**Product:** remote-control boxing robot car

**Who and why**
- Children from eight up, who want a car to race and a robot to fight with.
- It drives with its boxer folded down. On a bump the boxer springs up, and the child then punches with both arms.

**Goals**
- 0.5 m/s on fresh cells; turns on the spot.
- Drives from the floor up a 30° ramp.
- Released by a bump at 0.3 m/s, upright within 0.5 s, folded again by hand.
- 20 minutes of continuous driving per set of cells.

**Limits, boxer upright and arms spread**
- Length 150 mm, width over the running gear 145 mm, height 155 mm, span over the fists 240 mm.
- 360 g with cells.

**Loads**
- Head-on crash: 60 N on the front.
- A hand on the head: 25 N down, or 25 N forward from behind.
- 7 N down on a fist.

**Must work with**
- The 27 MHz handset, developed alongside. Three robots fight in one room.
- 6 V from household cells that the user replaces.

**Environment and standards**
- Indoors: hard floors and thin rugs, dust and fluff.
- EN 71 and EN IEC 62115. The cells are reached only with a tool, and the cover's screw can't get lost.

**Volume and making**
- 100,000 robots a year.
- We are a plastic toy moulder. Our moulds open straight, with few moving cores.
- Assembly is by hand, with simple presses and screwdrivers.

---

**What the ramp and the spin ask of the drive**

The hardest steady duty is the 30° ramp at the full 360 g: 0.36 × 9.81 × sin 30° = 1.77 N, or 0.88 N a side. A steered car can't turn on the spot, so each side gets its own motor. Four wheels with one driven axle would need a friction of about 0.9 on that ramp, with two thirds of the weight on the driven pair. Tracks put all the weight to work and need 0.58. I choose tracks.

The wheels are 41 mm across and 67 mm apart. The track bends about a line at 21.6 mm radius, so the ramp asks for 0.88 × 21.6 = 19 mN m a side. A 130-size motor gives 1 mN m at 11,000 rpm. Three spur stages (8:28, 10:34, 10:34) make 40.5 to 1, and at about 70 % efficiency they deliver 28 mN m. A worm of that ratio, at perhaps 40 %, would give 16 and fail. The wheels turn at 272 rpm, which is 0.61 m/s.

Turning on the spot scrubs the tracks sideways. At a friction of 1 that takes 3.5 N × 67 / (4 × 95) = 0.62 N a side, or 13 mN m.

**Fitting two motors between two tracks**

The motors lie across the hull, one behind the other, and each drives outward. End to end they would replace 25 mm of width with 54 and bring the toy to 157 mm, over the limit. Staggered, it measures 128 mm over the tracks.

Each motor plate holds its own motor by the nose and between two cheeks, and steadies the other's tail in a close hole. The two plates are the same moulding, tied by two posts. The half shafts meet end to end with 0.2 mm between them, so the wheels can be pressed on against each other and no moulding bears that force. Every mesh pairs acetal with nylon. The half shafts run in greased holes in the moulded case, which also keeps fluff out.

The track is one TPE ring, moulded 5 mm or 2 % short in place of a tensioner. With 50 mm² of section and a modulus near 3 MPa, each run pulls about 3 N. Its teeth run between two smooth rims that keep it on. A wheel with two rims and a toothed drum between them can't leave a straight-opening mould, so the inner rim is a separate flange, cemented in.

**Cells**

Four AA cells weigh about 92 g and four AAA 46 g. The toy comes to about 320 g with AAA, so AA and a larger hull would break the 360 g limit. The AAA cells lie side by side under the hull. Ribs beside each plus contact let the pip through and keep a reversed cell's flat end off. The door has two tabs and a necked screw, which a washer keeps captive.

**Springing up on a bump**

A third motor could raise the boxer, but it would need gears, a switch and another radio command. A torsion spring on the waist pin needs none of these. With 0.7 mm wire and 10.9 turns it gives 15.4 mN m per radian: 24 upright and 46 folded. The upper body, about 47 g centred 43 mm from the pin, resists with 20 when folded. With an inertia near 1.6 × 10⁻⁴ kg m² and about 21 mN m net, it rises in roughly 0.15 s.

A hook catches the edge of a window in the boxer's back, 1.3 mm deep. The hook stands on an acetal slider that carries the bull bar, and a hit drives both back 3 mm. The slider's spring holds 1.5 N at rest and 2.3 N at full travel. Clearing the hook takes about 2.1 N × 1.3 mm = 2.7 mJ with friction, which 320 g carries at 0.13 m/s. A hit on a wing's tip, 39 mm off centre, twists the slider. The hook's slot in the deck guides it 60 mm behind the nose, so each guide sees only 0.65 of the push and the slider doesn't jam. When a hand folds the boxer down, the window's edge runs over the hook's ramp and latches by itself.

After 3 mm the slider's shoulders and three ribs meet the hull's nose, which is 2.2 mm thick behind the ribs, and pass on the 60 N.

**Punching without motors**

Two arm motors would add 34 g before any gears, and would take wires across the waist. I let the arms swing. A light spring (1.2 to 2.8 mN m) spreads each one, and reversing a spin throws it forward. At 0.61 m/s the hull spins at about 13 rad/s. A 6 g forearm 90 mm out then carries 4 mJ, and the spring takes 3.2 mJ over the full 90°. That is enough, but not by much. The elbow is loose, so the fist whips.

Seven newtons on a fist bend the 3 mm acetal link with 7 × 45 = 315 N mm at the elbow's mouth. About half of that reaches the 3.8 mm of width beside the peg's hole: 160 / (3.8 × 3² / 6) = 28 MPa, where acetal yields at about 60. The fists are polypropylene, which takes repeated knocks without cracking.

**The waist, under a hand**

The push from behind is the worst load in the toy. 25 N at 67 mm above the pin is 1.7 N m, and the upright stop lies only some 7 mm ahead of the pin, which therefore sees about 240 N. The bracket's lugs have 26 mm² beside the hole, so 9 MPa. The pin's ends sit 3 mm deep in the torso, which makes 240 / (2 × 3 × 2.5) = 16 MPa. ABS yields at about 40. About the bracket's toe the moment is 2.0 N m. Two screws 9 mm behind it share 220 N over 5 mm of thread each, or 3 MPa of shear. They stand on deck pads of twice the wall.

**Making and wiring**

At 100,000 a year every shell piece earns its own injection mould. ABS suits all but the fists: it is stiff, takes tapping screws, and lets me cement the black windscreen, visor, chest panel, fins and wheel flanges. Walls are mostly 1.5 mm, with 1° of draft. Slides are kept to cross holes with the faces round them, the grooves between the fists' fingers, and the track's tread. Headed pins and half shafts are cold-headed steel, and the contacts are stamped. Motors, switch, plugs, screws and plain pins are bought.

The receiver board carries a 27 MHz detector, a decoder and two motor bridges. Keyed plugs have two ways for the motors and three for the supply, so the supply's fits no motor's socket. A stalled motor trips its own thermal fuse by about 65 °C, under the 80 °C that the plates bear. No lead crosses a joint.

**Order of assembly**

Contacts and switch go into the open lower hull, then the closed gearbox, the board with its plugs, and the loaded trigger. The boxer is built round its hinge and screwed to the upper hull from below, and the hull is closed with four screws. Wheels and tracks go on last, then cells and door. For service, with the cells out, the same four screws open the hull.

**Check against the brief**

- Size: met. About 135 of 150 mm long, 128 of 145 wide, 138 of 155 high, 209 of 240 over the fists.
- Mass: about 320 g by estimate; to be weighed.
- Speed: met by calculation, 0.61 m/s on fresh cells against 0.5.
- Turning on the spot: met, 13 of 28 mN m.
- 30° ramp: missed, because of the tail. Torque suffices, and the front clears the slope. A bull bar reaching down to 11 mm, 33 mm ahead of the front axle, would touch any ramp steeper than about 21°, so the hoops start 16 mm up and the wings 20 mm. The hoops' nearest corner is 37 mm ahead of the axle and 4.4 mm below it: 37 × sin 30° + 4.4 × cos 30° = 22.3 mm, inside the track's 23. The skids and the bevelled ear round the door's screw clear by 0.4 mm. That bares the foot of the nose. But the hull's tail meets the floor once the toy tilts by about 15°, and before release it must be cut back by some 3 mm. Outside the rear motor's can the slope leaves 13.5 × sin 30° + 5.2 × cos 30° + 10 = 21.2 of 23 mm, so 1.8 mm for the hull's wall and all clearance, and the motor plates' corners reach 0.6 mm past the slope. How motor, plates and gear cases make room has to be worked out; the model doesn't have this cut yet.
- Release at 0.3 m/s and rise within 0.5 s: met by calculation; to be tested on worn latches.
- Folding by hand: met by calculation. The spring's 46 mN m and about 100 at the hook's ramp take some 2 N at the head, 67 mm from the pin.
- Punches: to be tested. They depend on grip and on how the child steers.
- 60 N crash: to be tested. A square hit goes straight into the nose; one on a wing's tip bends the wing until it leans on the track.
- 25 N down on the head: met by calculation. Along the leaning torso it acts at most about 21 mm ahead of the pin, and loads the waist a third as much as the push from behind: at most some 5 MPa at the pin's seats, of ABS's 40. Straight down on the crown it acts behind the pin and just folds the boxer.
- 7 N on a fist: the link holds by calculation; the shoulder's pin and fork are to be tested.
- 25 N from behind: to be tested. The bracket's stresses are low, but the short lever makes the waist the place to test first.
- 20 minutes: to be tested. It takes 0.23 Ah at 0.7 A.
- Three robots in one room: to be tested. The decoder's program is still to be written, and how three handsets share the band has to be settled with the handset's developers.
- Thin rugs, dust and fluff: to be tested. The gears are cased, but the idlers' bores are open to fluff, and the switch's knob leaves the tracks 2.5 mm to sink into a rug.
- Standards: the door needs a tool and keeps its screw; the rest is for the test house.
- Volume and making: met. The moulds open straight with few slides, and assembly is by hand.

Two more trade-offs remain. Folded, the fists still stand about 120 mm above the floor, because the elbows never straighten beyond a 48° bend. The switch's knob hangs 1.5 mm under a hull with only about 4 mm of clearance, so thick carpet is out.

design.py (build123d, millimetres) builds the pieces and their assembly, and ends with product, the parts list, where each made piece names the folder of its shop programs. Its other words: bodies: what moves as one, the first standing still; joins: how the copies of a body hold; joints: a tree, each at 0 in the pose drawn; stops: copies that meet at the end of a range; couples: gears, screws, belts and cables; rolls: how it runs on the floor; springs: their two ends; cables: drawn only; order: each copy with the way it comes from, and how far; show: about six seconds of the product at work; along: threaded on before the wire is fixed; yearly: how many are made in a year; spec: the ratings, loads, sizes and flows of such a product; drives: what moves each axis; tools: tool points with their payload. Part 1 of 3:

FILE: design.py
"""Radio-controlled boxing robot on rubber tracks. Its torso folds onto the deck and springs up when the bull bar is hit."""

import functools
import math
from itertools import combinations, permutations

from build123d import *


# Mouldings
WALL, INSERT_WALL, EDGE = 1.5, 1.15, 0.6
DRAFT, PIN_DRAFT, RIB_DRAFT = 1, 0.7, 0.5
WINDOW_DRAFT = 3  # of a deep window's edges, along which the mould's halves shut on each other
CORNER_R, ROOT_R = WALL / 2, 0.4  # inside corners between walls, and at the roots of ribs
SLOPE = math.tan(math.radians(DRAFT))
GATE_RELIEF = 0.55  # room in a frame for what is left of its insert's gate
GRIP = 0.01  # of its diameter, by which a hole in ABS is smaller than the pin pressed into it
BOSS_D, PILOT_D, CLEAR_D, WELL_D = 5, 1.8, 2.5, 5.2  # for 2.3 mm tapping screws
SMALL_BOSS_D, SMALL_PILOT_D, SMALL_CLEAR_D, SMALL_WELL_D = 4, 1.6, 2.2, 4.2  # for 2 mm tapping screws

# Running gear
AXLE_Y, AXLE_Z, AXLE_D, TRACK_X = 33.5, 23, 3, 47.5
WHEEL_R, WHEEL_HALF, RIM_WIDTH, DRUM_R = 20.5, 15.5, 5.5, 17.5
WHEEL_TEETH, TOOTH_DEPTH = 25, 1.8
HUB_D, HUB_FACE, DISH_R, DISH_DEPTH, SPOKE_SETS = 6.4, 13, 5, 2.8, 3
BEAD_WIDTH, BEAD_HEIGHT = 0.9, 0.6  # round each V window
SPOKE_SLOT = [(5.6, 2, 0.4), (16.7, 3.4, 0.4), (15.1, 7.8, 0.4), (5.6, 3.2, 0.4)]  # between a wide spoke and a thin one
SPOKE_VEE = [(6.2, 0, 1.2), (14.5, -8.5, 0.5), (17.1, -3.2, 9), (17.1, 3.2, 9), (14.5, 8.5, 0.5)]  # between two thin spokes
# The track is drawn as moulded, 0.8 into the wheels all round: 5 mm or 2 % short, which pulls each run with about 3 N
TRACK_SINK, TRACK_TEETH = 0.8, 50
BAND, BAND_HALF, LUG_HALF, RIB_HALF = 0.9, 12.4, 16.6, 2.5  # the band's and the blocks' heights are over the wheels' rims
BLOCKS, BLOCK_HEIGHT, BLOCK_PHASE = 17, 1.8, 0.13
TREAD_BLOCK = [(LUG_HALF - 3.6, -6.6), (LUG_HALF, -5.8, 1.5), (LUG_HALF, -1.2, 1.5), (BAND_HALF - 0.4, 0.6), (BAND_HALF - 0.6, -2.2), (7.2, -2.2), (4, 6.4)]
DISH_WALL, HUB_GRIP, FLANGE_WALL, FLANGE_HUB, FLANGE_SPIGOT = 2.6, 6.5, 1.3, 3, 4
IDLER_PIN_END, SHAFT_ENDS, COLLAR_D, COLLAR_LENGTH = 16, (0.1, 57.5), 4.6, 0.9

# Hull
FLOOR_Z, SEAM_Z, DECK_Z = 4, 36.5, 40.5
NOSE_Y, HOOD_Y, TAIL_Y = -53, -22.8, 58.5
NOSE_HALF, TAIL_HALF, NOSE_R, TAIL_R = 27.3, 29.3, 11.5, 7
HULL_PLAN = [(NOSE_HALF, NOSE_Y), (NOSE_HALF, -21.5), (TAIL_HALF, 12), (TAIL_HALF, TAIL_Y)]
SKID, SKID_X = [(-41, FLOOR_Z), (-45.8, FLOOR_Z), (-50.4, 7.8), (-50.5, 10), (-41, 10)], (10.6, 18.7)
HULL_SCREWS = [(16, -26, SEAM_Z), (-16, -26, SEAM_Z), (21.5, 51, 31.5), (-21.5, 16.5, 31.5)]  # x, y and the height of the joint
NOSE_WALL, TOWER_WALL = 2.2, 1.3  # behind the bull bar, and round a screw's well
KEY_HALF = 3.5  # the gear case's key in the hull's side
CASE_RIBS, CASE_RIB_TOP = (-16, 5), 21  # the ribs that centre the gearbox, from the axle
REST_X, REST_Y = 10, (14, 24)  # the folded torso's rests

# Bodywork: the corners (x, y, z) of each faceted body, on the left side
NOSE_PROFILE = [(-56.4, 30), (-56, 43, 9), (-38, 51), (-36, 51), (-36, 30)]
NOSE = [(10.3, -58, 41), (9.6, -52, 44.6), (6.3, -42, 50), (6.3, -34, 53), (9.5, -34, 49)]
NOSE_GROOVE, NOSE_GROOVE_Z = (4.7, 5.7, -58, -53.6), 38.5
FLARE = [(9.3, -53, 43), (11.5, -52.3, 42.3), (14.8, -43, 45.5), (6.5, -42.5, 48.7), (14.8, -37, 45.6), (6.5, -37, 48.7)]
HOOD = [(6.5, -42, 49.3), (17.9, -42.3, 45.7), (22.1, HOOD_Y, 48.4), (14, HOOD_Y, 53.4), (11.9, -34, 50.6)]
COWL = [(14, -28, 52), (14, -15, 54.6), (16.1, -14, 54.6), (20.4, -9.5, 52.5), (24, -9.5, 50.3), (20.6, -28, 47.6)]
FENDER = [(19, -21.5, 50.5), (NOSE_HALF, -21.5, 48.2), (TAIL_HALF, 12, 54.1), (TAIL_HALF, 16, 54.7), (25.6, 16, 56), (24.4, 10, 56.2),
          (20.4, -9.5, 52.6), (17, -21.5, 41), (18.2, -9.5, 41), (23.2, 16, 41)]
FLANK = [(27.4, 15, 50.6), (TAIL_HALF, 15, 51.2), (27.4, 49, 50.6), (TAIL_HALF, 49, 51.2)]
GUSSET = [(27.2, 43.4, 50.2), (29.1, 43.4, 50.4), (27.2, 48.6, 55.2), (29.1, 48.6, 55.4)]  # it starts behind the folded shoulder
TOWER = [(17.3, 47.3, 65.6), (26.9, 47.3, 65.6), (17.3, TAIL_Y, 68.8), (26.9, TAIL_Y, 68.8)]
TOWER_HOLLOW = (19.3, 25.4, 49, 56.7, 0.8)
BUTTRESS = [(25, 47.2, 64), (28.4, 47.2, 64), (TAIL_HALF, 48, 62.8), (TAIL_HALF, TAIL_Y, 62.6), (25, TAIL_Y, 63.8)]
LAMP = [(15.5, -53.1, 40.4), (24.3, -53.1, 40.4), (26.6, -51.3, 40.4), (26.6, -45, 40.4), (15.5, -45, 40.4),
        (16.3, -52.2, 41.1), (24, -52.2, 41.1), (25.7, -50.9, 41.1), (25.7, -46, 41.1), (16.3, -46, 41.1)]
SCREEN_PLAN, SCREEN_R, SCREEN_CENTRE = [(6.4, -41.8), (11.9, -34.2), (12.4, HOOD_Y)], 45, (0, -20.5, 10.5)
SCREEN_FRAME = 1.3
SCREEN_SEAT_Z = 47.8

# Battery bay for four IEC LR03 (AAA) cells, 10.5 x 44.5 at most
BAY_HALF, BAY_FRONT, BAY_REAR, BAY_TOP = 25, -40.5, 9.1, 16.7
CELL_PITCH, CELL_Z, CELL_LENGTH = 12.5, 11.3, 44.3
CELL_X = [(k - 1.5) * CELL_PITCH for k in range(4)]
CONTACT_SHEET, CONTACT_HALF, CONTACT_LOW, BRIDGE_TOP = 0.38, 2.6, 4.6, -2.4
GUARD_X, GUARD_PROUD = (2.75, 4.15), 0.5  # ribs beside each plus contact: the cell's pip (3.8 x 0.8 high) passes, its flat minus end doesn't
TAB_HALF, LINK_TAB, END_TAB, EYE_D = 1.7, 4, 6, 1.2
TAB_ROOT, TAB_R, TAB_BEND, TAB_SLOT = BAY_TOP + WALL - CELL_Z, 0.4, 75, 0.5  # the tabs are bent over the bay's roof
EYE_Y = BAY_TOP - CELL_Z + END_TAB - TAB_HALF
CELL_SPRING = dict(wire=0.4, outer=5.5, active_coils=3, free_length=8, fitted_length=round(BAY_REAR - BAY_FRONT - 2 * CONTACT_SHEET - CELL_LENGTH, 2))
DOOR_SCREW_Y, DOOR_EAR_Z, DOOR_EAR_HALF, DOOR_SEAT_Z = -44.8, 8.3, 3.2, 7
DOOR_SCREW_LENGTH, NECK_D, NECK_LENGTH = 12, 1.4, 7  # the door's screw is captive: its 5 mm of thread back out into a relief, up to a washer on its neck
KEEPER_D, KEEPER_HOLE_D, KEEPER_THICK = 4.4, 1.5, 0.5
DOOR_TAB_X, DOOR_TAB_HALF, DOOR_TAB_Z, DOOR_RIBS = 7, 2.5, 7.3, (-30, -16, -2)
DOOR_BEVEL = [(-44, 3), (-49.2, 6), (-49.2, 3)]  # cut from under the ear, which so clears a ramp of 30 degrees

# Receiver and switch
BOARD_SIZE, BOARD_Y, BOARD_Z, BOARD_HOLE_X = (45, 28, 1.6), -6.5, 23.5, 19
BOARD_TONGUE = (11, -21.5)  # half width and end of the part that reaches between the front screw towers
BOARD_EAR = (2, 6)  # how far the corner under the supply's socket stands out, and where it starts
SOCKETS, AERIAL_PAD = {"supply": (19.4, 10), "left": (-16.2, 10), "right": (11.4, 10)}, (19.8, -11.5)
SOCKET_PITCH, SOCKET_HEIGHT, SOCKET_FLOOR, PLUG_TOP = 2, 6, 1.2, 8  # JST PH
SOCKET_WAYS = {"supply": 3, "left": 2, "right": 2}  # the supply's plug fits no motor's socket; its middle way is empty
HALF_SPAN = {name: (ways - 1) * SOCKET_PITCH / 2 for name, ways in SOCKET_WAYS.items()}  # from a socket's middle to its outer pins
AERIAL_X, AERIAL_Z, AERIAL_D, AERIAL_CLIPS = 24.4, 26.7, 0.9, [(1, -39), (-1, -39), (-1, 3)]  # side and y of each clip
SWITCH_Z, SWITCH_HOLE_X, SWITCH_PLATE, SWITCH_TRAVEL, SWITCH_PITCH = 11.3, 7.5, 0.5, 3, 3
KNOB_PROUD = 1.5  # under the hull, in a dished slot

# Gearbox, with X along the hull, Y up and Z along the half shaft from the robot's middle
MODULE, BACKLASH = 0.5, 0.1
PINION_TEETH, FIRST_TEETH, SMALL_TEETH, LARGE_TEETH = 8, 28, 10, 34
PINION_SHIFT, SMALL_SHIFT = 0.45, 0.35
# Tip radii. The first mesh has long teeth: with the bearings' play taken up, every mesh keeps a contact ratio over 1.2.
TIP_R = {PINION_TEETH: 2.65, FIRST_TEETH: 7.35, SMALL_TEETH: 3.125, LARGE_TEETH: 8.825}
DEDENDUM, PINION_DEDENDUM = 1.25, 1.45  # modules; the pinion's gaps are deeper, for the first gear's long teeth of nylon, which swells
MESH_ANGLES = (220, 105, 256)  # axle to second gear, second to first, first to motor
MOTOR_HALF, MOTOR_D, MOTOR_FLATS, MOTOR_NOSE_D, MOTOR_TAIL_D, MOTOR_SHAFT_D = 12.5, 20, 15, 6, 10, 2  # 130-size can
MOTOR_NOSE, MOTOR_TAIL = 1.6, 2
MOTOR_LUGS = [(x, MOTOR_D / 2 + 1.2, -MOTOR_HALF + 2) for x in (-3, 3)]
PLATE_HALF, PLATE_FACE, CASE_FLOOR, CASE_FACE = 22.2, 14, 25.3, 26.8
GEAR_PLANES = ((14.5, 17.3), (18, 21), (21.5, 25))
GEAR_PIN_D, GEAR_PIN_LENGTH, GEAR_PIN_END, GEAR_BORE, GEAR_HUB_D, RUNNING = 2, 14, 26.7, 2.1, 6.2, 0.15
CHEEK_LENGTH, BEARING_END, LIP_HEIGHT = 7, 8, 2
CASE_SCREWS, TIE_AT, TIE_PILOT = [(-2.5, 11.8), (2.6, -14)], (12.5, 10.5), 7.5
CASE_BOTTOM, CASE_TOP = FLOOR_Z + WALL - AXLE_Z + 0.05, 14.5
CASE_OUTLINE = [(-20.6, CASE_BOTTOM, 9), (5.5, CASE_BOTTOM, 3), (10.8, -5, 10), (10.8, 6, 8), (4.5, CASE_TOP, 4), (-20.6, CASE_TOP, 8)]

# Bull bar: outlines are (x, z), and depths are distances ahead of the robot's middle
BAR_BACK, BAR_FACE, BAR_RELIEF = 64.6, 67.4, 0.9
BAR_PLATE = [(7.5, 17.8), (9.2, 19.3), (9.6, 23.3), (13, 23.3), (13, 36), (11.3, 36), (9.3, 37.4)]
BAR_RECESSES = ([(10.6, 31.5), (10.6, 33.5), (8.5, 35.6)], [(11.6, 25.4), (11.6, 29.4)])
BAR_SLOT = (1.7, 7.8, 19.4, 23.2, 0.9)
WING_TIP, WING_THICK, WING_SWEEP = 39.3, 2.6, 12
WING = [(17.8, 37.7), (27, 35.7), (WING_TIP, 34, 1.5), (WING_TIP, 22.9, 1.5), (31.3, 21.8), (30.9, 19.7, 0.8), (17.8, 19.7)]
WING_WINDOW = [(19.2, 32.8), (35, 31.7, 0.5), (32, 25.6), (19.2, 24.8)]
WING_RECESS = [(19.2, 23.2), (26.8, 23.2), (26.8, 21.5), (19.2, 21.5)]
HOOP_X, HOOP_BASE = (12.3, 18.8), 58.6
HOOP_RIDGE = [(16.3, 66.5, 1.3), (18.6, 70.5, 0.9), (23, 74.8, 0.9), (30, 75, 0.9), (39.5, 67, 0.9), (43.6, 61.5, 1.5)]  # height, depth, bevel; the foot clears a ramp of 30 degrees
HOOP_BACK = [(-63.3, 5), (-63.3, 33), (-58.5, 41), (-50, 41), (-50, 5)]

# Trigger
BAR_SCREW_X, BAR_SCREW_Z, BAR_BOSS_END, RIB_X = 5, 27.5, 59.8, 8.5
SLIDER_Z, SLIDER_HALF, SLIDER_NECK, SLIDER_TRAVEL, SLIDER_PLAY = (33.8, 36.3), 8.5, 6.5, 3, 0.25
SPRING_SEAT_Y, SPRING_POST_Y, SPRING_Z = -47, -35.5, sum(SLIDER_Z) / 2
SLIDER_SPRING = dict(wire=0.35, outer=4, active_coils=12, free_length=17.5, fitted_length=SPRING_POST_Y - SPRING_SEAT_Y)
SPRING_POST_HALF, SPRING_PARK = 1, 0.2  # until the post takes it over, the spring rests on shoulders of its window, so far behind the post's face
HOOK_Y, HOOK_HALF, HOOK_BITE, LATCH_PLAY = 7, 3, 1.3, 0.5
BARB_WINDOW = (-HOOK_HALF - 0.4, HOOK_HALF + 0.4, HOOK_Y - 2.5, HOOK_Y + 0.5)
RAMP_RUN, RAMP_ANGLE = 4, 49  # the ramp reaches 0.6 beyond the arc of the catch window's edge

# Waist. The torso's frame stands on the waist pin and leans back; its halves part at y = 0.
WAIST_Y, WAIST_Z, LEAN = -14.5, 54, 10
FOLD = 90 - LEAN
WAIST_PIN_D, WAIST_PIN_LENGTH, WAIST_CHEEK_D = 2.5, 22, 8
LUG_X, LUG_R, BRACKET_HALF, BRACKET_WALL_Y = (4.7, 7.7), 3.5, 13.4, -20.6
BRACKET_SCREW, BRACKET_BOSS, DECK_PAD_D = (11.2, -13.5), 6.4, 7  # the screws stand 9 behind the bracket's toe, on pads of twice the wall
LEG_REST = (-2.8, -18.25)  # the corner of the rib that holds the waist spring wound until the chest takes its leg
WAIST_SPRING = dict(wire=0.7, radius=2.3, turns=10.9, pitch=0.72, legs=(10, 14), preload=90)

# Torso: the corners (x, height, depth from the seam) of each faceted body, on the left side
CHEST_LOW, COLLAR_Z = 1.3, 50.2
TRUNK = [(9.6, CHEST_LOW, 8), (13, 2.2, 4.5), (18.1, 6, 2.9), (22.8, 29.3, 4.9), (19.6, 31.6, 7.3), (11.9, 35.8, 13.4), (10.5, 40, 14.1),
         (13, 42.6, 13.5), (12.7, 44.2, 13.2)]
COLLAR = [(13, 39, 12), (12.7, 44.2, 13.1), (9, COLLAR_Z, 9.6), (13, COLLAR_Z, 8)]
YOKE = [(13, 42.6, 13.45), (12.7, 44.2, 13.15), (19.6, 31.6, 7.2), (22.8, 29.3, 4.9), (29.4, 36.4, 3.9), (29.4, 50, 4.8), (18.3, 56, 10),
        (12.6, 53.2, 10.2), (6.5, COLLAR_Z - 0.2, 7.5), (8, 42, 9), (14, 26, 5)]
PAD = [(18.6, 56.3, 10), (22.1, 60.7, 7.9), (30.8, 55.4, 3.4), (30.8, 50.4, 4.2), (28.6, 49.8, 5.6), (19, 44, 7)]
PAD_PLATE, PAD_PROUD = [(19.4, 56.1), (22.2, 59.7), (30.1, 54.9), (30.1, 50.9), (29, 50.5)], 0.6
LAPEL = [(12.6, 44.6, 13.5), (12.9, 52.4, 10.9), (7.6, 45.6, 12.8)]
GORGET, GORGET_SLOTS = [(5.6, 45.6, 13), (7.4, COLLAR_Z - 0.4, 10.7)], [(4.6, 47.2), (3.2, 48.6)]  # half length and height of each slot
LOUVRE = [(-28.3, 0, 4.2), (-20.6, 3.7, 8.3), (-28.3, 2.2, 5.5), (-20.6, 5.9, 9.6), (-28.3, 2.9, 4.6), (-20.6, 6.6, 8.7)]  # on the right side only
LOUVRES, LOUVRE_Z, LOUVRE_PITCH = 3, 37.3, 3.1
RIVETS, RIVET_D, RIVET_PROUD = [(22.7, 56.7), (27.2, 54)], 4, 0.7
PANEL, PANEL_FRAME = [(9.4, 3.3), (15.6, 6.8), (17, 28.5), (11.9, 36), (10, 39.6)], 1.4
PANEL_PEGS, PANEL_PEG_D, PANEL_GATE = [(0, 20), (0, 33)], 2, 2
TORSO_SCREWS, TORSO_BOSS_END = [(0, 12), (20.5, 43), (-20.5, 43)], 2.5

# The torso's back, on the front's outline
BACK_DEPTH = 10
CATCH_Z = WAIST_Z - BACK_DEPTH + WALL + LATCH_PLAY  # the underside of the hook's barb
TRUNK_BACK = [(9.6, CHEST_LOW, 5), (13, 2.2, 3.5), (18.1, 6, 2.4), (22.8, 29.3, 2.4), (12.7, 44.2, BACK_DEPTH), (13.5, 30, BACK_DEPTH), (10, 8, BACK_DEPTH)]
COLLAR_BACK = [(13, 39, 8), (12.7, 44.2, BACK_DEPTH - 0.1), (9, COLLAR_Z, 7), (13, COLLAR_Z, 5)]
YOKE_BACK = [(13, 42.6, 7.7), (19.6, 31.6, 5), (22.8, 29.3, 2.4), (29.4, 36.4, 2.4), (29.4, 50, 2.4), (18.3, 56, 4.5), (12.6, 53.2, 5),
             (6.5, COLLAR_Z - 0.2, 6), (8, 42, 8), (14, 26, 5)]
PAD_BACK = [(18.6, 56.3, 4.4), (22.1, 60.7, 2.8), (30.8, 55.4, 2), (30.8, 50.4, 2), (28.6, 49.8, 2.6), (19, 44, 4.4)]

# Helmet, in the torso's frame moved to the helmet's seam. Rows are height, half width, and depth ahead and behind.
HEAD_Y, HEAD_Z, HEAD_R, CHIN_Z = -5, 66.8, 15, 50.4
JAW = [(CHIN_Z, 5.6, 13.1, 8), (54, 9.9, 13.6, 10.5), (58.5, 13.2, 14.2, 13.3), (63.5, 15.1, 15.1, 15.2), (68.6, 15.3, 15.3, 15.4)]
FACE = [(54, 11.4, 11.8), (61, 13.4, 13.1), (67, 14.3, 14), (73, 13.4, 13)]  # the visor's surface
VISOR = [(1.3, 59.7), (1.9, 56.7), (5.2, 56.8), (7.2, 58.4), (7.3, 60.2), (8.6, 63), (11.2, 66.4), (11.5, 70.2), (3.6, 69.5), (2.4, 67.7)]
VISOR_GATE_X, VISOR_GATE = 2.7, 1.2  # its place on the lower edge and its width
VISOR_BACK, VISOR_RIDGE = 5.5, [(2.6, 59, 12.9), (2.8, 64, 14), (2.8, 70, 14.1)]
CHEEK = [(3.4, 51.4), (6.5, 51.4), (12, 56), (17, 63), (17, 68), (13, 66.2), (9.6, 61.6), (8.4, 57.6), (5.6, 55.7), (3.4, 55.6)]
CHEEK_RIM = [(7.9, 58.2), (9.8, 58.8), (12.9, 62.4), (14.5, 65.6), (14.6, 67.6), (12, 66.6), (9.1, 62.7), (7.9, 60.2)]
CRESTS = [(0.6, [(5.2, 70.6), (8.8, 77), (8.8, 85)]), (1.2, [(3.6, 72.3), (4.3, 77), (4.3, 85)]), (1.75, [(3, 75.6), (4.4, 76.6), (5, 79.4), (5, 86)]),
          (2.3, [(1.6, 79.4), (5.7, 80.8), (5.7, 86)])]  # height over the crown, outline
BROW_BAND = [(10.5, 69), (14, 68.3), (17.5, 69.4), (17.5, 78)]
EAR, EAR_DEPTHS = [(14.9, 61), (15.95, 64), (15.95, 68.6), (14.7, 72.6)], (1.2, 2.8)
NAPE_RIBS, NAPE_RIB_Z, NAPE_RIB_PITCH = 3, 55.2, 1.8
BROW = [(2.1, 67.9, 15.5), (3.3, 69.7, 15.4), (3.3, 72.6, 15.8), (2.6, 69.7, 15.9), (2.6, 72.6, 16.1)]
NOSE_GUARD = [(1.6, CHIN_Z + 0.05, 13.5), (1, CHIN_Z + 0.05, 14.1), (1.6, 56.5, 14.2), (1, 56.5, 14.8), (1, 59.3, 14.7)]
NECK_HALF, NECK_DEPTHS, HEAD_SCREW = 4.5, (2.5, 7.5), (0, 68)

# Shoulder and upper arm, on the left side. An arm's frame stands on its shoulder pin, at the arm's seam.
SHOULDER, SHOULDER_PIN_D, SHOULDER_RANGE = (39.5, -4.7, 43), 2, 90
ARM_HALF, KNUCKLE_R, KNUCKLE_HALF, FORK_R, FORK_HALF = 5.8, 3.6, 3.6, 3.3, 6.3
BLOCK_SIDE, BLOCK_BACK, WEB_X, WEB_FRONT = -9.9, 6.8, (-7.5, -4.3), -2
FIN = [(-7.9, FORK_HALF, 2.2), (-8.3, 15, 0.7), (-8.3, 19, 0), (-6, 20.7, 0.6), (-5, 19.3, 2.4), (-4.5, FORK_HALF, 3.3), (7, 17.2, 1.2),
       (2.2, FORK_HALF, 2.6), (11.6, 16.3, -0.2), (11.9, 15.4, -0.2), (6.8, FORK_HALF, 0)]
FIN_BACK, FIN_DIMPLE = -6.2, (-4, 17)
ARM_PLAN = [(FORK_R, -3.6), (12, -7.3), (26.2, -9.5), (26.4, 1), (23.6, 3.7), (FORK_R, 3.7)]
ARM_CROWN = [(FORK_R + 0.1, -2.8), (12, -6.3), (25.2, -8.2), (25.4, 0.6), (23.2, 2.8), (FORK_R + 0.1, 2.8)]
ARM_BAND = [(FORK_R + 0.3, -4.2), (6.6, -5.5), (6.6, -3.4), (FORK_R + 0.3, -2.9)]
ARM_STEP = [(15, -12), (15, -6), (17, -4), (30, -4), (30, -12)]  # sunk round the elbow's cap
ARM_SCREWS, ARM_BOSSES, ARM_SCREW_SEAT = [(6.7, -0.5), (21.3, -0.6)], (6.4, 7.6), 4.7
SHOULDER_SPRING = dict(wire=0.3, radius=2.1, turns=5.92, pitch=0.32, legs=(7.5, 4.6), preload=65)  # 1.2 to 2.8 mN m
COIL_Z, COIL_POCKET = 1.35, 2.55  # it lies wholly in the arm's top half, whose walls hold it wound
TENON, ARM_SPIGOT = (-2.8, 1.2, 4.6), 1.8  # the block's tenon in the torso (front, back, half height), and the arm halves' spigots
BLOCK_SEAM = TENON[0] - SHOULDER[1] + 2

# Forearm and fist, on the left side, along x from the elbow
ELBOW, ELBOW_BEND, ELBOW_RANGE, ELBOW_CAP_R = (20.5, -9), 48, 75, 5
TONGUE_R, TONGUE_HALF, PEG_D = 3.8, 1.5, 3.6
TONGUE_SLOT = TONGUE_HALF + RUNNING
CUFF_LOW, FIST_LOW, HAND_X, FIST_EDGE = -6.5, -12.8, 36.5, 1
FINGERS = [(52.6, -15.3), (60.2, -14.6), (66.8, -1.8), (59, 7.2)]  # the fingers' joints, in plan
FINGER_GROOVES, GROOVE_DEPTH, THUMB_LOW = (-4.6, 1.4, 7.4), 0.6, 8.2
CUFF = [(7.5, 0, 5.4), (7.5, 11, 5.4), (18, 11.5, 5.7), (8.9, 1.4, 6.8), (8.9, 9.6, 6.8), (23, -0.5, 5.8), (23, 11.5, 5.8), (22, 1.2, 7.4),
        (22, 9.8, 7.4), (24.5, 0.6, 5.4), (24.5, 10.4, 5.4)]
CUFF_PLATE = [(10.5, 1.9, 7.6), (10.5, 9.1, 7.6), (17, 1.9, 8), (17, 9.1, 8)]
WRIST = [(20, 1.4, 5), (20, 10, 5), (24, 0.7, 6.3), (24, 10.2, 6.3), *((HAND_X + 1.2, y, z) for y, z in ((-8.8, 9), (8, 9), (-6.5, 12), (6.5, 11.4)))]
WRIST_BLOCK = [(31.5, -3.8, 12.8), (31.5, 6.2, 11.4), (HAND_X + 1.6, -6.2, 15), (HAND_X + 1.6, 5.8, 13)]
HAND = [(HAND_X, -9.4, 14), (HAND_X + 1.8, -11.2, 14.5), (HAND_X + 2.5, -9, 18.3), (HAND_X, 8, 12.5), (41.5, 9.8, 12.5),
        *((x, y, z) for (x, y), z in zip(FINGERS, (15, 15, 13.3, 12.5)))]
THUMB = [(41, -11, 17), (41, -6, 17), (43, -9.5, 18.6), (55, -8, 17.2), (56.6, -14.4, 16.2), (55, -14, 17.8), (55.6, -16.9, 15), (50, -16.9, 15),
         (50, -15.4, 18), (48, -15.4, 15)]
TAB_ANGLES, TAB_HEIGHT = (180, 215), 1.4  # the tab on the tongue that ends the elbow's bend
LINK_Y, LINK_END, LINK_SCREW = (1.9, 9.3), 21.8, (19, 5.6)  # the link's tail in the cuff
TAIL_ROOT, TAIL_THICK, TAIL_WEB, CHANNEL_WIDTH = 6.3, 3.8, 1.5, 4.7

PLAN, FRONT, SIDE = Plane.XY, Plane.XZ, Plane.YZ
BACK = Plane((0, 0, 0), x_dir=(-1, 0, 0), z_dir=(0, 1, 0))
SIDES = (1, -1)  # the robot's left (+x) and right
UPWARD, DOWNWARD = (0, 0, 1), (0, 0, -1)


def polar(r, angle, about=(0, 0)):
    return about[0] + r * math.cos(math.radians(angle)), about[1] + r * math.sin(math.radians(angle))


SECOND_AT = polar(MODULE * (SMALL_TEETH + LARGE_TEETH) / 2, MESH_ANGLES[0])
FIRST_AT = polar(MODULE * (SMALL_TEETH + LARGE_TEETH) / 2, MESH_ANGLES[1], SECOND_AT)
MOTOR_AT = polar(MODULE * (PINION_TEETH + FIRST_TEETH) / 2, MESH_ANGLES[2], FIRST_AT)


# Features


def flipped(points, side=-1):
    return [(side * p[0], *p[1:]) for p in points]


def both(points):
    """A half outline, and its mirror image after it."""
    return list(points) + flipped(points)[::-1]


def rect(x0, x1, y0, y1, r=0):
    return [(x0, y0, r), (x1, y0, r), (x1, y1, r), (x0, y1, r)]


def contour(points, inset=0.0):
    """The closed outline through corners (x, y) or (x, y, radius), moved inward by inset."""
    corners = [Vector(p[0], p[1]) for p in points]
    sense = math.copysign(1, sum(a.cross(b).Z for a, b in zip(corners, corners[1:] + corners[:1])))
    runs = []
    for k, (point, corner) in enumerate(zip(points, corners)):
        come, go = (corner - corners[k - 1]).normalized(), (corners[(k + 1) % len(corners)] - corner).normalized()
        corner += Vector(0, 0, sense).cross(come + go) * (inset / (1 + come.dot(go)))
        if len(point) > 2 and point[2]:
            turn = math.atan2(come.cross(go).Z, come.dot(go))
            r = max(point[2] - inset * sense * math.copysign(1, turn), 0.2)
            reach = r * math.tan(abs(turn) / 2)
            runs.append([corner - come * reach, corner + (go - come).normalized() * (r / math.cos(turn / 2) - r), corner + go * reach])
        else:
            runs.append([corner])
    edges = []
    for run, after in zip(runs, runs[1:] + runs[:1]):
        edges += [Edge.make_three_point_arc(*run)] if len(run) > 1 else []
        edges.append(Edge.make_line(run[-1], after[0]))
    return Wire(edges)


def prism(plane, points, start, end, draft=DRAFT, inset=0.0):
    """The outline at height start, narrowing by the draft up or down to end."""
    foot = plane.offset(start).location * contour(points, inset)
    if not draft:
        return Solid.extrude(Face(foot), plane.z_dir * (end - start))
    tip = plane.offset(end).location * contour(points, inset + abs(end - start) * math.tan(math.radians(draft)))
    return Solid.make_loft([foot, tip], ruled=True)


def peg(plane, at, d, start, end, draft=PIN_DRAFT):
    """A round of diameter d at height start, narrowing by the draft up or down to end."""
    foot = Plane(plane.from_local_coords((at[0], at[1], start)), x_dir=plane.x_dir, z_dir=plane.z_dir * math.copysign(1, end - start))
    height = abs(end - start)
    if not draft:
        return Solid.make_cylinder(d / 2, height, foot)
    return Solid.make_cone(d / 2, d / 2 - height * math.tan(math.radians(draft)), height, foot)


def faceted(plane, points, wall=0.0, base=0.0):
    """The convex body under the points (x, y, height), with drafted sides down to base. With wall: the room inside it, open below."""
    points = [Vector(*p) for p in points]
    facets = []
    for a, b, c in combinations(points, 3):
        n = (b - a).cross(c - a)
        if abs(n.Z) > 0.05 * n.length + 1e-9:
            n = n.normalized() * math.copysign(1, n.Z)
            if all(n.dot(p - a) < 1e-6 for p in points):
                facets.append((n, n.dot(a) - wall))
    for a, b in permutations(points, 2):
        n = Vector(b.Y - a.Y, a.X - b.X)
        if n.length > 1e-6 and all(n.dot(p - a) < 1e-6 for p in points):
            n = (n.normalized() + Vector(0, 0, SLOPE)).normalized()
            facets.append((n, n.dot(Vector(a.X, a.Y, base)) - wall))
    facets.append((Vector(0, 0, -1), bool(wall) - base))
    facets = [f for k, f in enumerate(facets) if all((f[0] - g[0]).length > 1e-6 for g in facets[:k])]
    faces = []
    for n, d in facets:
        ring = [Plane(n * d, z_dir=n).from_local_coords(polar(500, 90 * k)) for k in range(4)]
        for m, e in (f for f in facets if f[0] is not n):
            sides, ring = [(p, m.dot(p) - e) for p in ring], []
            for (p, s), (q, t) in zip(sides, sides[1:] + sides[:1]):
                ring += [p] * (s < 1e-7) + ([p + (q - p) * (s / (s - t))] if min(s, t) < -1e-7 and max(s, t) > 1e-7 else [])
        if len(ring) > 2:
            faces.append(Face(Wire.make_polygon(ring)))
    return plane.location * Solid(Shell(faces))


def mound(plane, points, wall=0.0, base=0.0, edge=EDGE, corner=0.0):
    """A faceted body with its edges blended; with wall, the room inside it, whose edges have the radius corner."""
    if wall and corner:
        return offset(faceted(plane, points, wall + corner, base), corner, kind=Kind.ARC, mode=Mode.PRIVATE).solid()
    if wall:
        return faceted(plane, points, wall, base)
    body = offset(faceted(plane, points, edge, base), edge, kind=Kind.ARC, mode=Mode.PRIVATE)
    return body.solid().split(plane.offset(base), Keep.TOP)


def cut(*tools):
    add(list(tools), mode=Mode.SUBTRACT)


def join(*bodies):
    add(list(bodies))


def inside_corners(shape, turn=1):
    """The edges along which two faces of a shape meet in a hollow corner of over 45 degrees; with turn -1, in a ridge."""
    sides = {}
    for face in shape.faces():
        for edge in face.edges():
            sides.setdefault(edge, []).append((face.normal_at(edge @ 0.5), edge % 0.5))
    return ShapeList(edge for edge, pair in sides.items() if len(pair) == 2 and turn * pair[1][0].cross(pair[0][0]).dot(pair[0][1]) > 0.7)


def cove(part, radius, where):
    """Rounds the inside corners of the piece in hand that where picks by their middles."""
    fillet([edge for edge in inside_corners(part.part) if where(edge @ 0.5)], radius)


def blend(part, radius, *bodies):
    """Joins ribs, bosses or walls to the piece in hand, with rounded roots."""
    join(*bodies)
    cove(part, radius, lambda at: any(solid.is_inside(at, 0.001) for body in bodies for solid in body.solids()))


def rounded(room, radius, mouth):
    """A room with its edges rounded, but for those of its mouth, which faces that way."""
    rim = room.faces().sort_by(Axis((0, 0, 0), mouth))[-1].edges()
    creases = inside_corners(room, turn=-1)
    return room.solid().fillet(radius, [edge for edge in creases if edge not in rim])


def bore(plane, at, d, start, end, draft=PIN_DRAFT):
    """A cored hole of diameter d at half its depth, with a lead-in at start."""
    mouth = d + abs(end - start) * math.tan(math.radians(draft))
    return peg(plane, at, mouth, start, end, draft) + peg(plane, at, mouth + 0.6, start, start + math.copysign(0.4, end - start), 45)


def turned(profile):
    """A body of revolution about z, from its radii and heights."""
    with BuildPart(mode=Mode.PRIVATE) as part:
        with BuildSketch(Plane.XZ):
            Polygon(*profile, align=None)
        revolve(axis=Axis.Z)
    return part.part


def foot(at, d, z):
    """The flare with which a round of diameter d stands on a floor at height z."""
    r = d / 2 + CORNER_R
    with BuildPart(mode=Mode.PRIVATE) as part:
        with BuildSketch(Plane.XZ):
            Rectangle(r, CORNER_R + 0.3, align=(Align.MIN, Align.MAX))
            with Locations((r, 0)):
                Circle(CORNER_R + 0.01, mode=Mode.SUBTRACT)
        revolve(axis=Axis.Z)
    return Pos(*at, z + CORNER_R) * part.part


def handed(side):
    if side < 0:
        mirror(about=Plane.YZ, mode=Mode.REPLACE)


def gear_outline(teeth, shift):
    """Involute teeth of 20 degrees, with one tooth on the x axis."""
    pressure = math.radians(20)
    pitch_r = MODULE * teeth / 2
    dedendum = PINION_DEDENDUM if teeth == PINION_TEETH else DEDENDUM
    base_r, root_r, tip_r = pitch_r * math.cos(pressure), pitch_r + MODULE * (shift - dedendum), TIP_R[teeth]
    involute = lambda a: math.tan(a) - a
    thick = MODULE * (math.pi / 2 + 2 * shift * math.tan(pressure)) - BACKLASH / 2
    half = lambda r: math.degrees(thick / (2 * pitch_r) + involute(pressure) - involute(math.acos(min(base_r / r, 1))))
    radii = (root_r, base_r, (base_r + tip_r) / 2, tip_r)
    edges = []
    for k in range(teeth):
        rise, fall = ([polar(r, 360 * k / teeth + way * half(r)) for r in radii] for way in (-1, 1))
        edges += [Edge.make_line(*rise[:2]), Edge.make_three_point_arc(*rise[1:]), Edge.make_line(rise[-1], fall[-1]),
                  Edge.make_three_point_arc(*fall[:0:-1]), Edge.make_line(fall[1], fall[0])]
        edges.append(Edge.make_line(fall[0], polar(root_r, 360 * (k + 1) / teeth - half(root_r))))
    return Face(Wire(edges))


# Hull


def tub(wall=0.0):
    """The lower hull's body; with wall, the room inside it."""
    run, high = SLOPE * (SEAM_Z - FLOOR_Z), 2 * SEAM_Z - FLOOR_Z
    plan = both([(NOSE_HALF, NOSE_Y - 5), *HULL_PLAN[1:-1], (TAIL_HALF, TAIL_Y + 5)])
    profile = [(NOSE_Y - run, high), (NOSE_Y + run, FLOOR_Z, NOSE_R), (TAIL_Y - run, FLOOR_Z, TAIL_R), (TAIL_Y + run, high)]
    return (prism(PLAN, plan, SEAM_Z + bool(wall), 0, inset=wall) & prism(SIDE, profile, -40, 40, 0, wall)).solid()


def door_ear(play=0.0):
    half = DOOR_EAR_HALF + play
    return both([(half, BAY_FRONT + 1), (half, DOOR_SCREW_Y - half, half - 0.2)])


def door_tab_slot(beyond=0.0):
    """The way of a door's tab through the bay's rear wall."""
    return rect(DOOR_TAB_X - DOOR_TAB_HALF - 0.3, DOOR_TAB_X + DOOR_TAB_HALF + 0.3, BAY_REAR - 1, BAY_REAR + WALL + 0.4 + beyond)


def screw_well(x, y, z, grow=0.0):
    """The well that a hull screw is driven up; grown, the tower round it."""
    return peg(PLAN, (x, y), WELL_D + 2 * grow, z - WALL + grow, FLOOR_Z - 1, -RIB_DRAFT)


def underside_pockets(grow=0.0):
    """What is sunk into the hull from below: bay, screw wells, the door's ear and tabs, and the hollows under the idler pins."""
    bay = prism(PLAN, rect(-BAY_HALF, BAY_HALF, BAY_FRONT, BAY_REAR), BAY_TOP + grow, FLOOR_Z - 1, -DRAFT, -grow)
    ear = prism(PLAN, door_ear(0.25), FLOOR_Z - 1, DOOR_EAR_Z + grow, inset=-grow)
    pockets = [rounded(bay, CORNER_R, DOWNWARD), ear, *(rounded(screw_well(*at, grow), ROOT_R, DOWNWARD) for at in HULL_SCREWS)]
    for side in SIDES:
        hollow = rect(IDLER_PIN_END - 0.3, BAY_HALF - 0.5, -AXLE_Y - 1.7, -AXLE_Y + 1.7)
        pockets.append(rounded(prism(PLAN, flipped(hollow, side), BAY_TOP - 1, AXLE_Z - AXLE_D + grow, inset=-grow), CORNER_R, DOWNWARD))
        pockets.append(prism(PLAN, flipped(door_tab_slot(), side), FLOOR_Z - 1, DOOR_TAB_Z, 0))
    return pockets


def rim_notches(grow=0.0):
    """Slots in the hull's rim for the gear cases' keys and the slider's neck."""
    keys = [prism(SIDE, case_key(AXLE_Y, AXLE_Z, SEAM_Z + 1), side * 26, side * 31, 0, -0.1 - grow) for side in SIDES]
    neck = rect(-SLIDER_NECK - SLIDER_PLAY, SLIDER_NECK + SLIDER_PLAY, NOSE_Y - 1, NOSE_Y + 3)
    return [*keys, prism(PLAN, neck, SEAM_Z + 1, SLIDER_Z[0] - 0.1 - grow, inset=-grow)]


def make_lower_hull():
    roof, rest, hub, guide = BAY_TOP + WALL, SLIDER_Z[0] - 0.1, TRACK_X - WHEEL_HALF - 0.3, SLIDER_HALF + SLIDER_PLAY
    room, idler, door_screw = tub(WALL), (-AXLE_Y, AXLE_Z), (0, DOOR_SCREW_Y)
    relief_end, screw_end = DOOR_SEAT_Z + NECK_LENGTH + 0.2, DOOR_SEAT_Z + DOOR_SCREW_LENGTH
    seat = [(-AXLE_Y - 3.3, BAY_TOP), (-AXLE_Y + 3.3, BAY_TOP), (-AXLE_Y + 3.1, AXLE_Z + 3.1, 3), (-AXLE_Y - 3.1, AXLE_Z + 3.1, 3)]
    with BuildPart() as part:
        # the shell, with two skids under its nose
        join(tub(), *(prism(SIDE, SKID, -25, 25, 0) & prism(PLAN, flipped(rect(*SKID_X, -55, -35), side), 11, FLOOR_Z, 3) for side in SIDES))
        cut(room)
        # housings of the bay and the door's ear, the nose's thicker wall and seats of the idler pins, with the room's corners rounded
        inside = [prism(PLAN, rect(-30, 30, BAY_FRONT - WALL, BAY_REAR + WALL), roof, FLOOR_Z, -DRAFT)]
        inside += [prism(PLAN, rect(-30, 30, NOSE_Y - 1, NOSE_Y + NOSE_WALL), rest, FLOOR_Z, -DRAFT)]
        inside += [peg(PLAN, door_screw, 2 * (DOOR_EAR_HALF + 1.6), DOOR_EAR_Z + WALL + 0.2, FLOOR_Z, -DRAFT)]
        inside += [prism(SIDE, seat, 0, side * 28, 0) & prism(PLAN, rect(side * (IDLER_PIN_END - 1.8), side * 30, -40, -25), BAY_TOP, 30) for side in SIDES]
        join(*(body & tub(0.4) for body in inside))
        cove(part, CORNER_R, lambda at: at.Z < rest - 0.1 and room.is_inside(at, 0.001))
        # towers round the screws' wells; those in front flare onto the bay's roof
        for x, y, z in HULL_SCREWS:
            tower = screw_well(x, y, z, TOWER_WALL) & tub(0.4)
            if y < BAY_REAR:
                join(tower, foot((x, y), WELL_D + 2 * TOWER_WALL + 0.3, roof))
            else:
                blend(part, CORNER_R, tower)
        # slotted ribs that clip the aerial
        for side, y in AERIAL_CLIPS:
            blend(part, ROOT_R, prism(PLAN, rect(side * (AERIAL_X - 1.6), side * 30, y - 0.6, y + 0.6), BAY_TOP, AERIAL_Z + 1.6, RIB_DRAFT) & tub(0.4))
            slot = rect(AERIAL_X - AERIAL_D / 2, AERIAL_X + AERIAL_D / 2, y - 1, y + 1)
            cut(prism(PLAN, flipped(slot, side), AERIAL_Z - AERIAL_D / 2, AERIAL_Z + 2, -RIB_DRAFT))
        # ribs that centre the gearbox, with a lead-in on top
        rib = [(CASE_FACE + 0.05, FLOOR_Z + 1), (CASE_FACE + 0.19, CASE_RIB_TOP - 2), (CASE_FACE + 1, CASE_RIB_TOP), (28.2, CASE_RIB_TOP), (28.2, FLOOR_Z + 1)]
        for side, y in ((side, AXLE_Y + side * along) for side in SIDES for along in CASE_RIBS):
            join(prism(FRONT, flipped(rib, side), -y - 1, -y + 1, 0) & prism(PLAN, rect(-30, 30, y - 0.7, y + 0.7), FLOOR_Z, SEAM_Z, RIB_DRAFT))
        # the slider's guide, the spring's ramped post with its rib, and the rest under the slider's tail
        blend(part, CORNER_R, prism(PLAN, rect(-guide - WALL, guide + WALL, SPRING_POST_Y - 0.17, SPRING_POST_Y + 1.8), BAY_TOP, SLIDER_Z[1], RIB_DRAFT),
              prism(PLAN, rect(-0.7, 0.7, SPRING_POST_Y + 1, SPRING_POST_Y + 7), BAY_TOP, rest - 1, RIB_DRAFT))
        cut(prism(PLAN, rect(-guide, guide, SPRING_POST_Y - 1, SPRING_POST_Y + 3), SLIDER_Z[1], rest))
        post = [(SPRING_POST_Y + y, z) for y, z in ((-0.01, rest), (0.02, SEAM_Z + 0.7), (1, SEAM_Z + 2), (1.55, SEAM_Z + 2), (1.6, rest))]
        join(prism(SIDE, post, -3, 3, 0) & prism(PLAN, rect(-SPRING_POST_HALF, SPRING_POST_HALF, -40, -30), rest, 40, RIB_DRAFT))
        blend(part, ROOT_R, prism(PLAN, rect(-4, 4, BAY_REAR - 0.75, BAY_REAR + WALL - 0.5), BAY_TOP + 1, rest, RIB_DRAFT))
        # bosses of the door, board, switch and idlers, and ribs under the board
        join(peg(PLAN, door_screw, BOSS_D + 0.2, DOOR_EAR_Z, screw_end + 2), prism(PLAN, rect(-2.2, 2.2, DOOR_SCREW_Y, BAY_FRONT - 0.5), DOOR_EAR_Z, roof - 0.1))
        for side in SIDES:
            blend(part, CORNER_R, peg(PLAN, (side * BOARD_HOLE_X, BOARD_Y), BOSS_D, BAY_TOP, BOARD_Z),
                  peg(PLAN, (side * SWITCH_HOLE_X, AXLE_Y), SMALL_BOSS_D + 0.2, FLOOR_Z + 1, SWITCH_Z),
                  peg(SIDE, idler, HUB_D, side * (NOSE_HALF - 0.8), side * hub, DRAFT),
                  prism(PLAN, rect(-2, 2, BOARD_Y + side * 11.4, BOARD_Y + side * 12.6), BAY_TOP, BOARD_Z, RIB_DRAFT))
        # the bay with dividers between the cells, the other pockets, guards of the plus contacts, and seats and slots for the contacts
        bay, *pockets = underside_pockets()
        cut(bay)
        blend(part, CORNER_R, *(prism(PLAN, rect(k * CELL_PITCH - 0.7, k * CELL_PITCH + 0.7, BAY_FRONT + 1.6, BAY_REAR - 1.6), BAY_TOP + 0.5, 10) for k in (-1, 0, 1)))
        cut(*pockets, *rim_notches())
        # flat seats on the floor for the door's tabs
        cut(*(prism(PLAN, flipped(door_tab_slot(CORNER_R), side), FLOOR_Z + WALL, DOOR_TAB_Z, 0) for side in SIDES))
        for k, x in enumerate(CELL_X):
            wall, inward = ((BAY_REAR, -1), (BAY_FRONT, 1))[k % 2]
            depth = wall - inward * 0.6, wall + inward * (CONTACT_SHEET + GUARD_PROUD + 0.05)
            join(*(prism(PLAN, rect(x + side * GUARD_X[0], x + side * GUARD_X[1], *depth), BAY_TOP + 0.5, CELL_Z + BRIDGE_TOP + 0.3, RIB_DRAFT) for side in SIDES))
        cut(*(prism(PLAN, rect(x - GUARD_X[0] + 0.05, x + GUARD_X[0] - 0.05, y, y + 1), BAY_TOP, BAY_TOP - 1, 0) for x in CELL_X for y in (BAY_FRONT, BAY_REAR - 1)))
        tabs = [rect(x - TAB_HALF - 0.1, x + TAB_HALF + 0.1, y, y + TAB_SLOT) for x in CELL_X for y in (BAY_FRONT, BAY_REAR - TAB_SLOT)]
        cut(*(prism(PLAN, tab, BAY_TOP - 0.5, roof + 0.01, 0) for tab in tabs))
        # the door screw's pilot, its relief and its washer's seat; other holes, and the dished slot of the switch's knob
        cut(bore(PLAN, door_screw, SMALL_PILOT_D, relief_end, screw_end + 0.7), peg(PLAN, door_screw, CLEAR_D, DOOR_EAR_Z, relief_end),
            peg(PLAN, door_screw, KEEPER_D + 0.3, DOOR_EAR_Z, DOOR_EAR_Z + KEEPER_THICK + 0.05))
        cut(*(peg(PLAN, (x, y), CLEAR_D, z, z - 2, 0) for x, y, z in HULL_SCREWS))
        for side in SIDES:
            cut(bore(PLAN, (side * BOARD_HOLE_X, BOARD_Y), SMALL_PILOT_D, BOARD_Z, roof),
                bore(PLAN, (side * SWITCH_HOLE_X, AXLE_Y), SMALL_PILOT_D, SWITCH_Z, FLOOR_Z + 1.2),
                bore(SIDE, idler, AXLE_D * (1 - GRIP), side * hub, side * (IDLER_PIN_END - 0.3), 0))
        slot = rect(-1.7 - SWITCH_TRAVEL / 2, 1.7 + SWITCH_TRAVEL / 2, AXLE_Y - 1.8, AXLE_Y + 1.8)
        cut(prism(PLAN, slot, FLOOR_Z + WALL, FLOOR_Z, -DRAFT), prism(PLAN, slot, FLOOR_Z + WALL - 0.5, FLOOR_Z, -60))
    return part.part


def make_battery_door():
    top, screw = FLOOR_Z + WALL, (0, DOOR_SCREW_Y)
    tab = [(-3, -0.5), (1.2, -0.5), (1.2, 0), (3.4, 0), (3.4, 0.8), (2.8, 1.15), (-0.3, 1.15), (-1.2, 0.5), (-3, 0.5)]  # it hooks over the hull's floor
    with BuildPart() as part:
        # the plate, with ribs that carry the cells
        join(prism(PLAN, rect(-BAY_HALF + 0.1, BAY_HALF - 0.1, BAY_FRONT + 0.1, BAY_REAR - 0.1, 1), top, FLOOR_Z))
        join(*(prism(PLAN, rect(-BAY_HALF + 1, BAY_HALF - 1, y - 0.5, y + 0.5), top, top + 0.6) for y in DOOR_RIBS))
        # the screw's ear in front, two tabs behind
        join(prism(PLAN, door_ear(), top, FLOOR_Z), peg(PLAN, screw, 2 * DOOR_EAR_HALF - 0.1, top, DOOR_EAR_Z, DRAFT))
        for side in SIDES:
            join(prism(SIDE, [(BAY_REAR + y, top + z) for y, z in tab], side * DOOR_TAB_X - DOOR_TAB_HALF, side * DOOR_TAB_X + DOOR_TAB_HALF, 0))
        cut(prism(SIDE, DOOR_BEVEL, -5, 5, 0))
        cut(peg(PLAN, screw, SMALL_WELL_D, FLOOR_Z, DOOR_SEAT_Z), peg(PLAN, screw, SMALL_CLEAR_D, FLOOR_Z, DOOR_EAR_Z, 0))
    return part.part


def screen_seat(wall=0.0):
    outline = both([*SCREEN_PLAN[:-1], (SCREEN_PLAN[-1][0] + 0.05, HOOD_Y + 1)])
    return prism(PLAN, outline, SCREEN_SEAT_Z - wall, 60, -DRAFT, -0.05 - wall)


def screen_dome(wall=0.0):
    return Solid.make_sphere(SCREEN_R - wall, Plane(SCREEN_CENTRE, z_dir=(1, 0, 0), x_dir=(0, 0, -1)))


@functools.cache
def bodywork(wall=0.0, corner=0.0):
    """The upper hull's deck, nose, hood, cowls and fenders; with wall, the room under them, whose edges have the radius corner."""
    outline = both([(NOSE_HALF - 2.8, NOSE_Y - 0.5), (NOSE_HALF, NOSE_Y + 1.5), *HULL_PLAN[1:]])
    deck = prism(PLAN, outline, SEAM_Z - bool(wall), DECK_Z - wall, inset=wall)
    nose = prism(SIDE, NOSE_PROFILE, -15, 15, 0, wall) & mound(PLAN, both(NOSE), wall, SEAM_Z, corner=corner)
    bodies = [rounded(deck, corner, DOWNWARD) if corner else deck]
    bodies += [(body - screen_seat(wall)).solid() for body in (nose, *(mound(PLAN, both(points), wall, SEAM_Z, corner=corner) for points in (FLARE, HOOD)))]
    return bodies + [mound(PLAN, flipped(points, side), wall, SEAM_Z, corner=corner) for side in SIDES for points in (COWL, FENDER)]

def hook_slot(grow=0.0):
    slot = rect(-HOOK_HALF - 0.3, HOOK_HALF + 0.3, HOOK_Y - 2.2, HOOK_Y + 3.6 + SLIDER_TRAVEL)
    return prism(PLAN, slot, DECK_Z + 1, DECK_Z - WALL - 0.5, inset=-grow)


def in_well(at):
    """Whether a point lies in the well behind the hood, between the cowls and the flanks."""
    cowl_x, cowl_y, _ = COWL[1]
    return at.Y > HOOD_Y - 0.2 and abs(at.X) < (TAIL_HALF - WALL - 0.1 if at.Y > cowl_y - 1 else cowl_x + 1)


def make_upper_hull():
    under = DECK_Z - WALL
    root = under + 0.5
    with BuildPart() as part:
        # the shell, with its flanks, tail towers and lamps, and the folded torso's rests
        join(*bodywork())
        for side in SIDES:
            join(*(mound(PLAN, flipped(points, side), base=SEAM_Z) for points in (FLANK, GUSSET, TOWER, BUTTRESS)), faceted(PLAN, flipped(LAMP, side), base=under))
            blend(part, ROOT_R, prism(PLAN, rect(side * REST_X - 0.6, side * REST_X + 0.6, *REST_Y), DECK_Z - 0.5, WAIST_Z - BACK_DEPTH))
        # the windscreen's frame, and two grooves down the nose
        frame = both([*SCREEN_PLAN[:-1], (SCREEN_PLAN[-1][0], HOOD_Y - SCREEN_FRAME - 0.5)])
        join((screen_dome(-0.4) & prism(PLAN, frame, SCREEN_SEAT_Z - 0.5, 60, 3, -SCREEN_FRAME - 0.2)) - screen_seat())
        cut(*(prism(PLAN, flipped(rect(*NOSE_GROOVE), side), NOSE_GROOVE_Z, 46, -DRAFT) - prism(SIDE, NOSE_PROFILE, -15, 15, 0, 0.4) for side in SIDES))
        cut(*bodywork(WALL, CORNER_R), *(rounded(prism(PLAN, flipped(rect(*TOWER_HOLLOW), side), 70, DECK_Z), ROOT_R, UPWARD) for side in SIDES))
        # screw posts under the hood and under the deck
        for x, y, z in HULL_SCREWS:
            hooded = y < HOOD_Y
            post = peg(PLAN, (x, y), BOSS_D - 0.2, z, WAIST_Z if hooded else root, -RIB_DRAFT)
            if hooded:
                join(post & faceted(PLAN, both(HOOD), 0.5, SEAM_Z))
            else:
                blend(part, CORNER_R, post)
            cut(bore(PLAN, (x, y), PILOT_D, z, z + 7.5))
        # ribs that keep the slider down, and tabs that line the hull's halves up
        blend(part, ROOT_R, *(prism(PLAN, rect(side * 4.7, side * 5.9, HOOK_Y - 11, HOOK_Y + 5), root, SLIDER_Z[1] + RUNNING) for side in SIDES))
        for x0, x1, y, way in ((17, 23, NOSE_Y + WALL + 0.1, 1), (4, 10, TAIL_Y - WALL - 0.1, -1)):
            tab = [(y + way * d, z) for d, z in ((-0.8, root), (-0.8, SEAM_Z), (0, SEAM_Z), (0.2, SEAM_Z - WALL), (1.2, SEAM_Z - WALL), (1.3, root))]
            join(*(prism(SIDE, tab, -25, 25, 0) & prism(PLAN, rect(side * x0, side * x1, y - 5, y + 5), DECK_Z, 30) for side in SIDES))
        # pads under the waist bracket's screws, ribbed to each other and to the hood's wall
        pad_x, pad_y = BRACKET_SCREW
        blend(part, ROOT_R, prism(PLAN, rect(-pad_x, pad_x, pad_y - 0.6, pad_y + 0.6), root, under - WALL + 0.1))
        for x, y in both([BRACKET_SCREW]):
            join(peg(PLAN, (x, y), DECK_PAD_D, root, under - WALL), foot((x, y), DECK_PAD_D - 0.1, under).mirror(PLAN.offset(under)))
            join(prism(PLAN, rect(x - 0.6, x + 0.6, HOOD_Y - 1.2, y), root, under - WALL + 0.1))
            cut(peg(PLAN, (x, y), CLEAR_D, DECK_Z, under - WALL, 0))
        cut(hook_slot())
        # rounded roots where the bodywork stands on the deck: round the rear well, and along the hood
        cove(part, ROOT_R, lambda at: abs(at.Z - DECK_Z) < 0.01 and in_well(at))
        cove(part, ROOT_R, lambda at: abs(at.Z - DECK_Z) < 0.01 and NOSE_Y + 0.5 < at.Y < HOOD_Y)
        cove(part, CORNER_R, lambda at: abs(at.Z - SCREEN_SEAT_Z + WALL) < 0.01 and abs(at.X) < 1)
    return part.part


def canopy(wall=0.0):
    """The windscreen; with wall, the room under it."""
    return screen_dome(wall) & prism(PLAN, both(SCREEN_PLAN), SCREEN_SEAT_Z - bool(wall), 60, inset=wall)


def make_windscreen():
    with BuildPart() as part:
        join(canopy())
        cut(canopy(INSERT_WALL))
    return part.part


def upright_stop(y):
    """The point of the waist bracket's top on which the upright torso stands at y."""
    tilt = math.radians(LEAN + DRAFT)
    return y, WAIST_Z + (CHEST_LOW + (WAIST_Y - y) * math.sin(tilt)) / math.cos(tilt)


def make_waist_bracket():
    front, top = HOOD_Y + 0.3, WAIST_Z + LUG_R
    profile = [(front, DECK_Z), (WAIST_Y + LUG_R + 0.3, DECK_Z), (WAIST_Y + LUG_R, top, LUG_R - 0.1), (WAIST_Y - 4, top),
               upright_stop(BRACKET_WALL_Y + 1), upright_stop(front + 0.3)]
    plan = [(BRACKET_HALF, -30), (BRACKET_HALF, BRACKET_WALL_Y + 0.1), (LUG_X[1] + 0.1, BRACKET_WALL_Y + 0.1), (LUG_X[1] + 0.1, 0)]
    half, back = LUG_X[0] + 0.1, BRACKET_WALL_Y - 0.1
    room = [(half, back), (half, 0), (-half, 0), (-half, LEG_REST[1]), LEG_REST, (LEG_REST[0], back)]
    with BuildPart() as part:
        # a wall with two lugs behind it, and the spring's room between them, with the rest of its upper leg
        join(prism(SIDE, profile, -15, 15, 0))
        add(prism(PLAN, both(plan), DECK_Z, 60, 0.6), mode=Mode.INTERSECT)
        cut(prism(PLAN, room, 60, DECK_Z + WALL, 0.6))
        # screw bosses, each ribbed to its lug and to the wall
        for side in SIDES:
            x, y = side * BRACKET_SCREW[0], BRACKET_SCREW[1]
            join(peg(PLAN, (x, y), BOSS_D, DECK_Z, DECK_Z + BRACKET_BOSS))
            for rib in (rect(side * LUG_X[0] + side, x, y - 1.4, y + 1.4), rect(x - 0.8, x + 0.8, front + 1, y)):
                join(prism(PLAN, rib, DECK_Z, DECK_Z + BRACKET_BOSS - 0.2))
            cut(bore(PLAN, (x, y), PILOT_D, DECK_Z, DECK_Z + BRACKET_BOSS))
        cut(peg(SIDE, (WAIST_Y, WAIST_Z), WAIST_PIN_D + RUNNING, -9, 9, 0))
    return part.part


# Bull bar and trigger


def hoop(side, wall=0.0):
    """An upright hoop of the bull bar; with wall, the room inside it."""
    points = [(side * x, z, ahead) for z, ahead, bevel in HOOP_RIDGE for x in (HOOP_X[0] + bevel, HOOP_X[1] - bevel)]
    points += [(side * x, z, ahead - 1.3) for z, ahead, _ in HOOP_RIDGE[1:-1] for x in HOOP_X]
    return mound(FRONT, points, wall, HOOP_BASE)


def wing_face(x):
    """How far ahead the face of a bull bar's wing lies at x."""
    return BAR_FACE - 0.6 - math.tan(math.radians(WING_SWEEP)) * (x - 18)


def wing_layer(side, front, back):
    """What lies between two depths under a wing's face."""
    return prism(PLAN, [(side * x, depth - wing_face(x)) for x, depth in ((15, front), (42, front), (42, back), (15, back))], 0, 50, 0)


def blended(plate):
    """The plate with all edges of its front face rounded."""
    return plate.solid().fillet(EDGE, plate.faces().filter_by(lambda face: face.normal_at().Y < -0.9).sort_by(SortBy.AREA)[-1].edges())
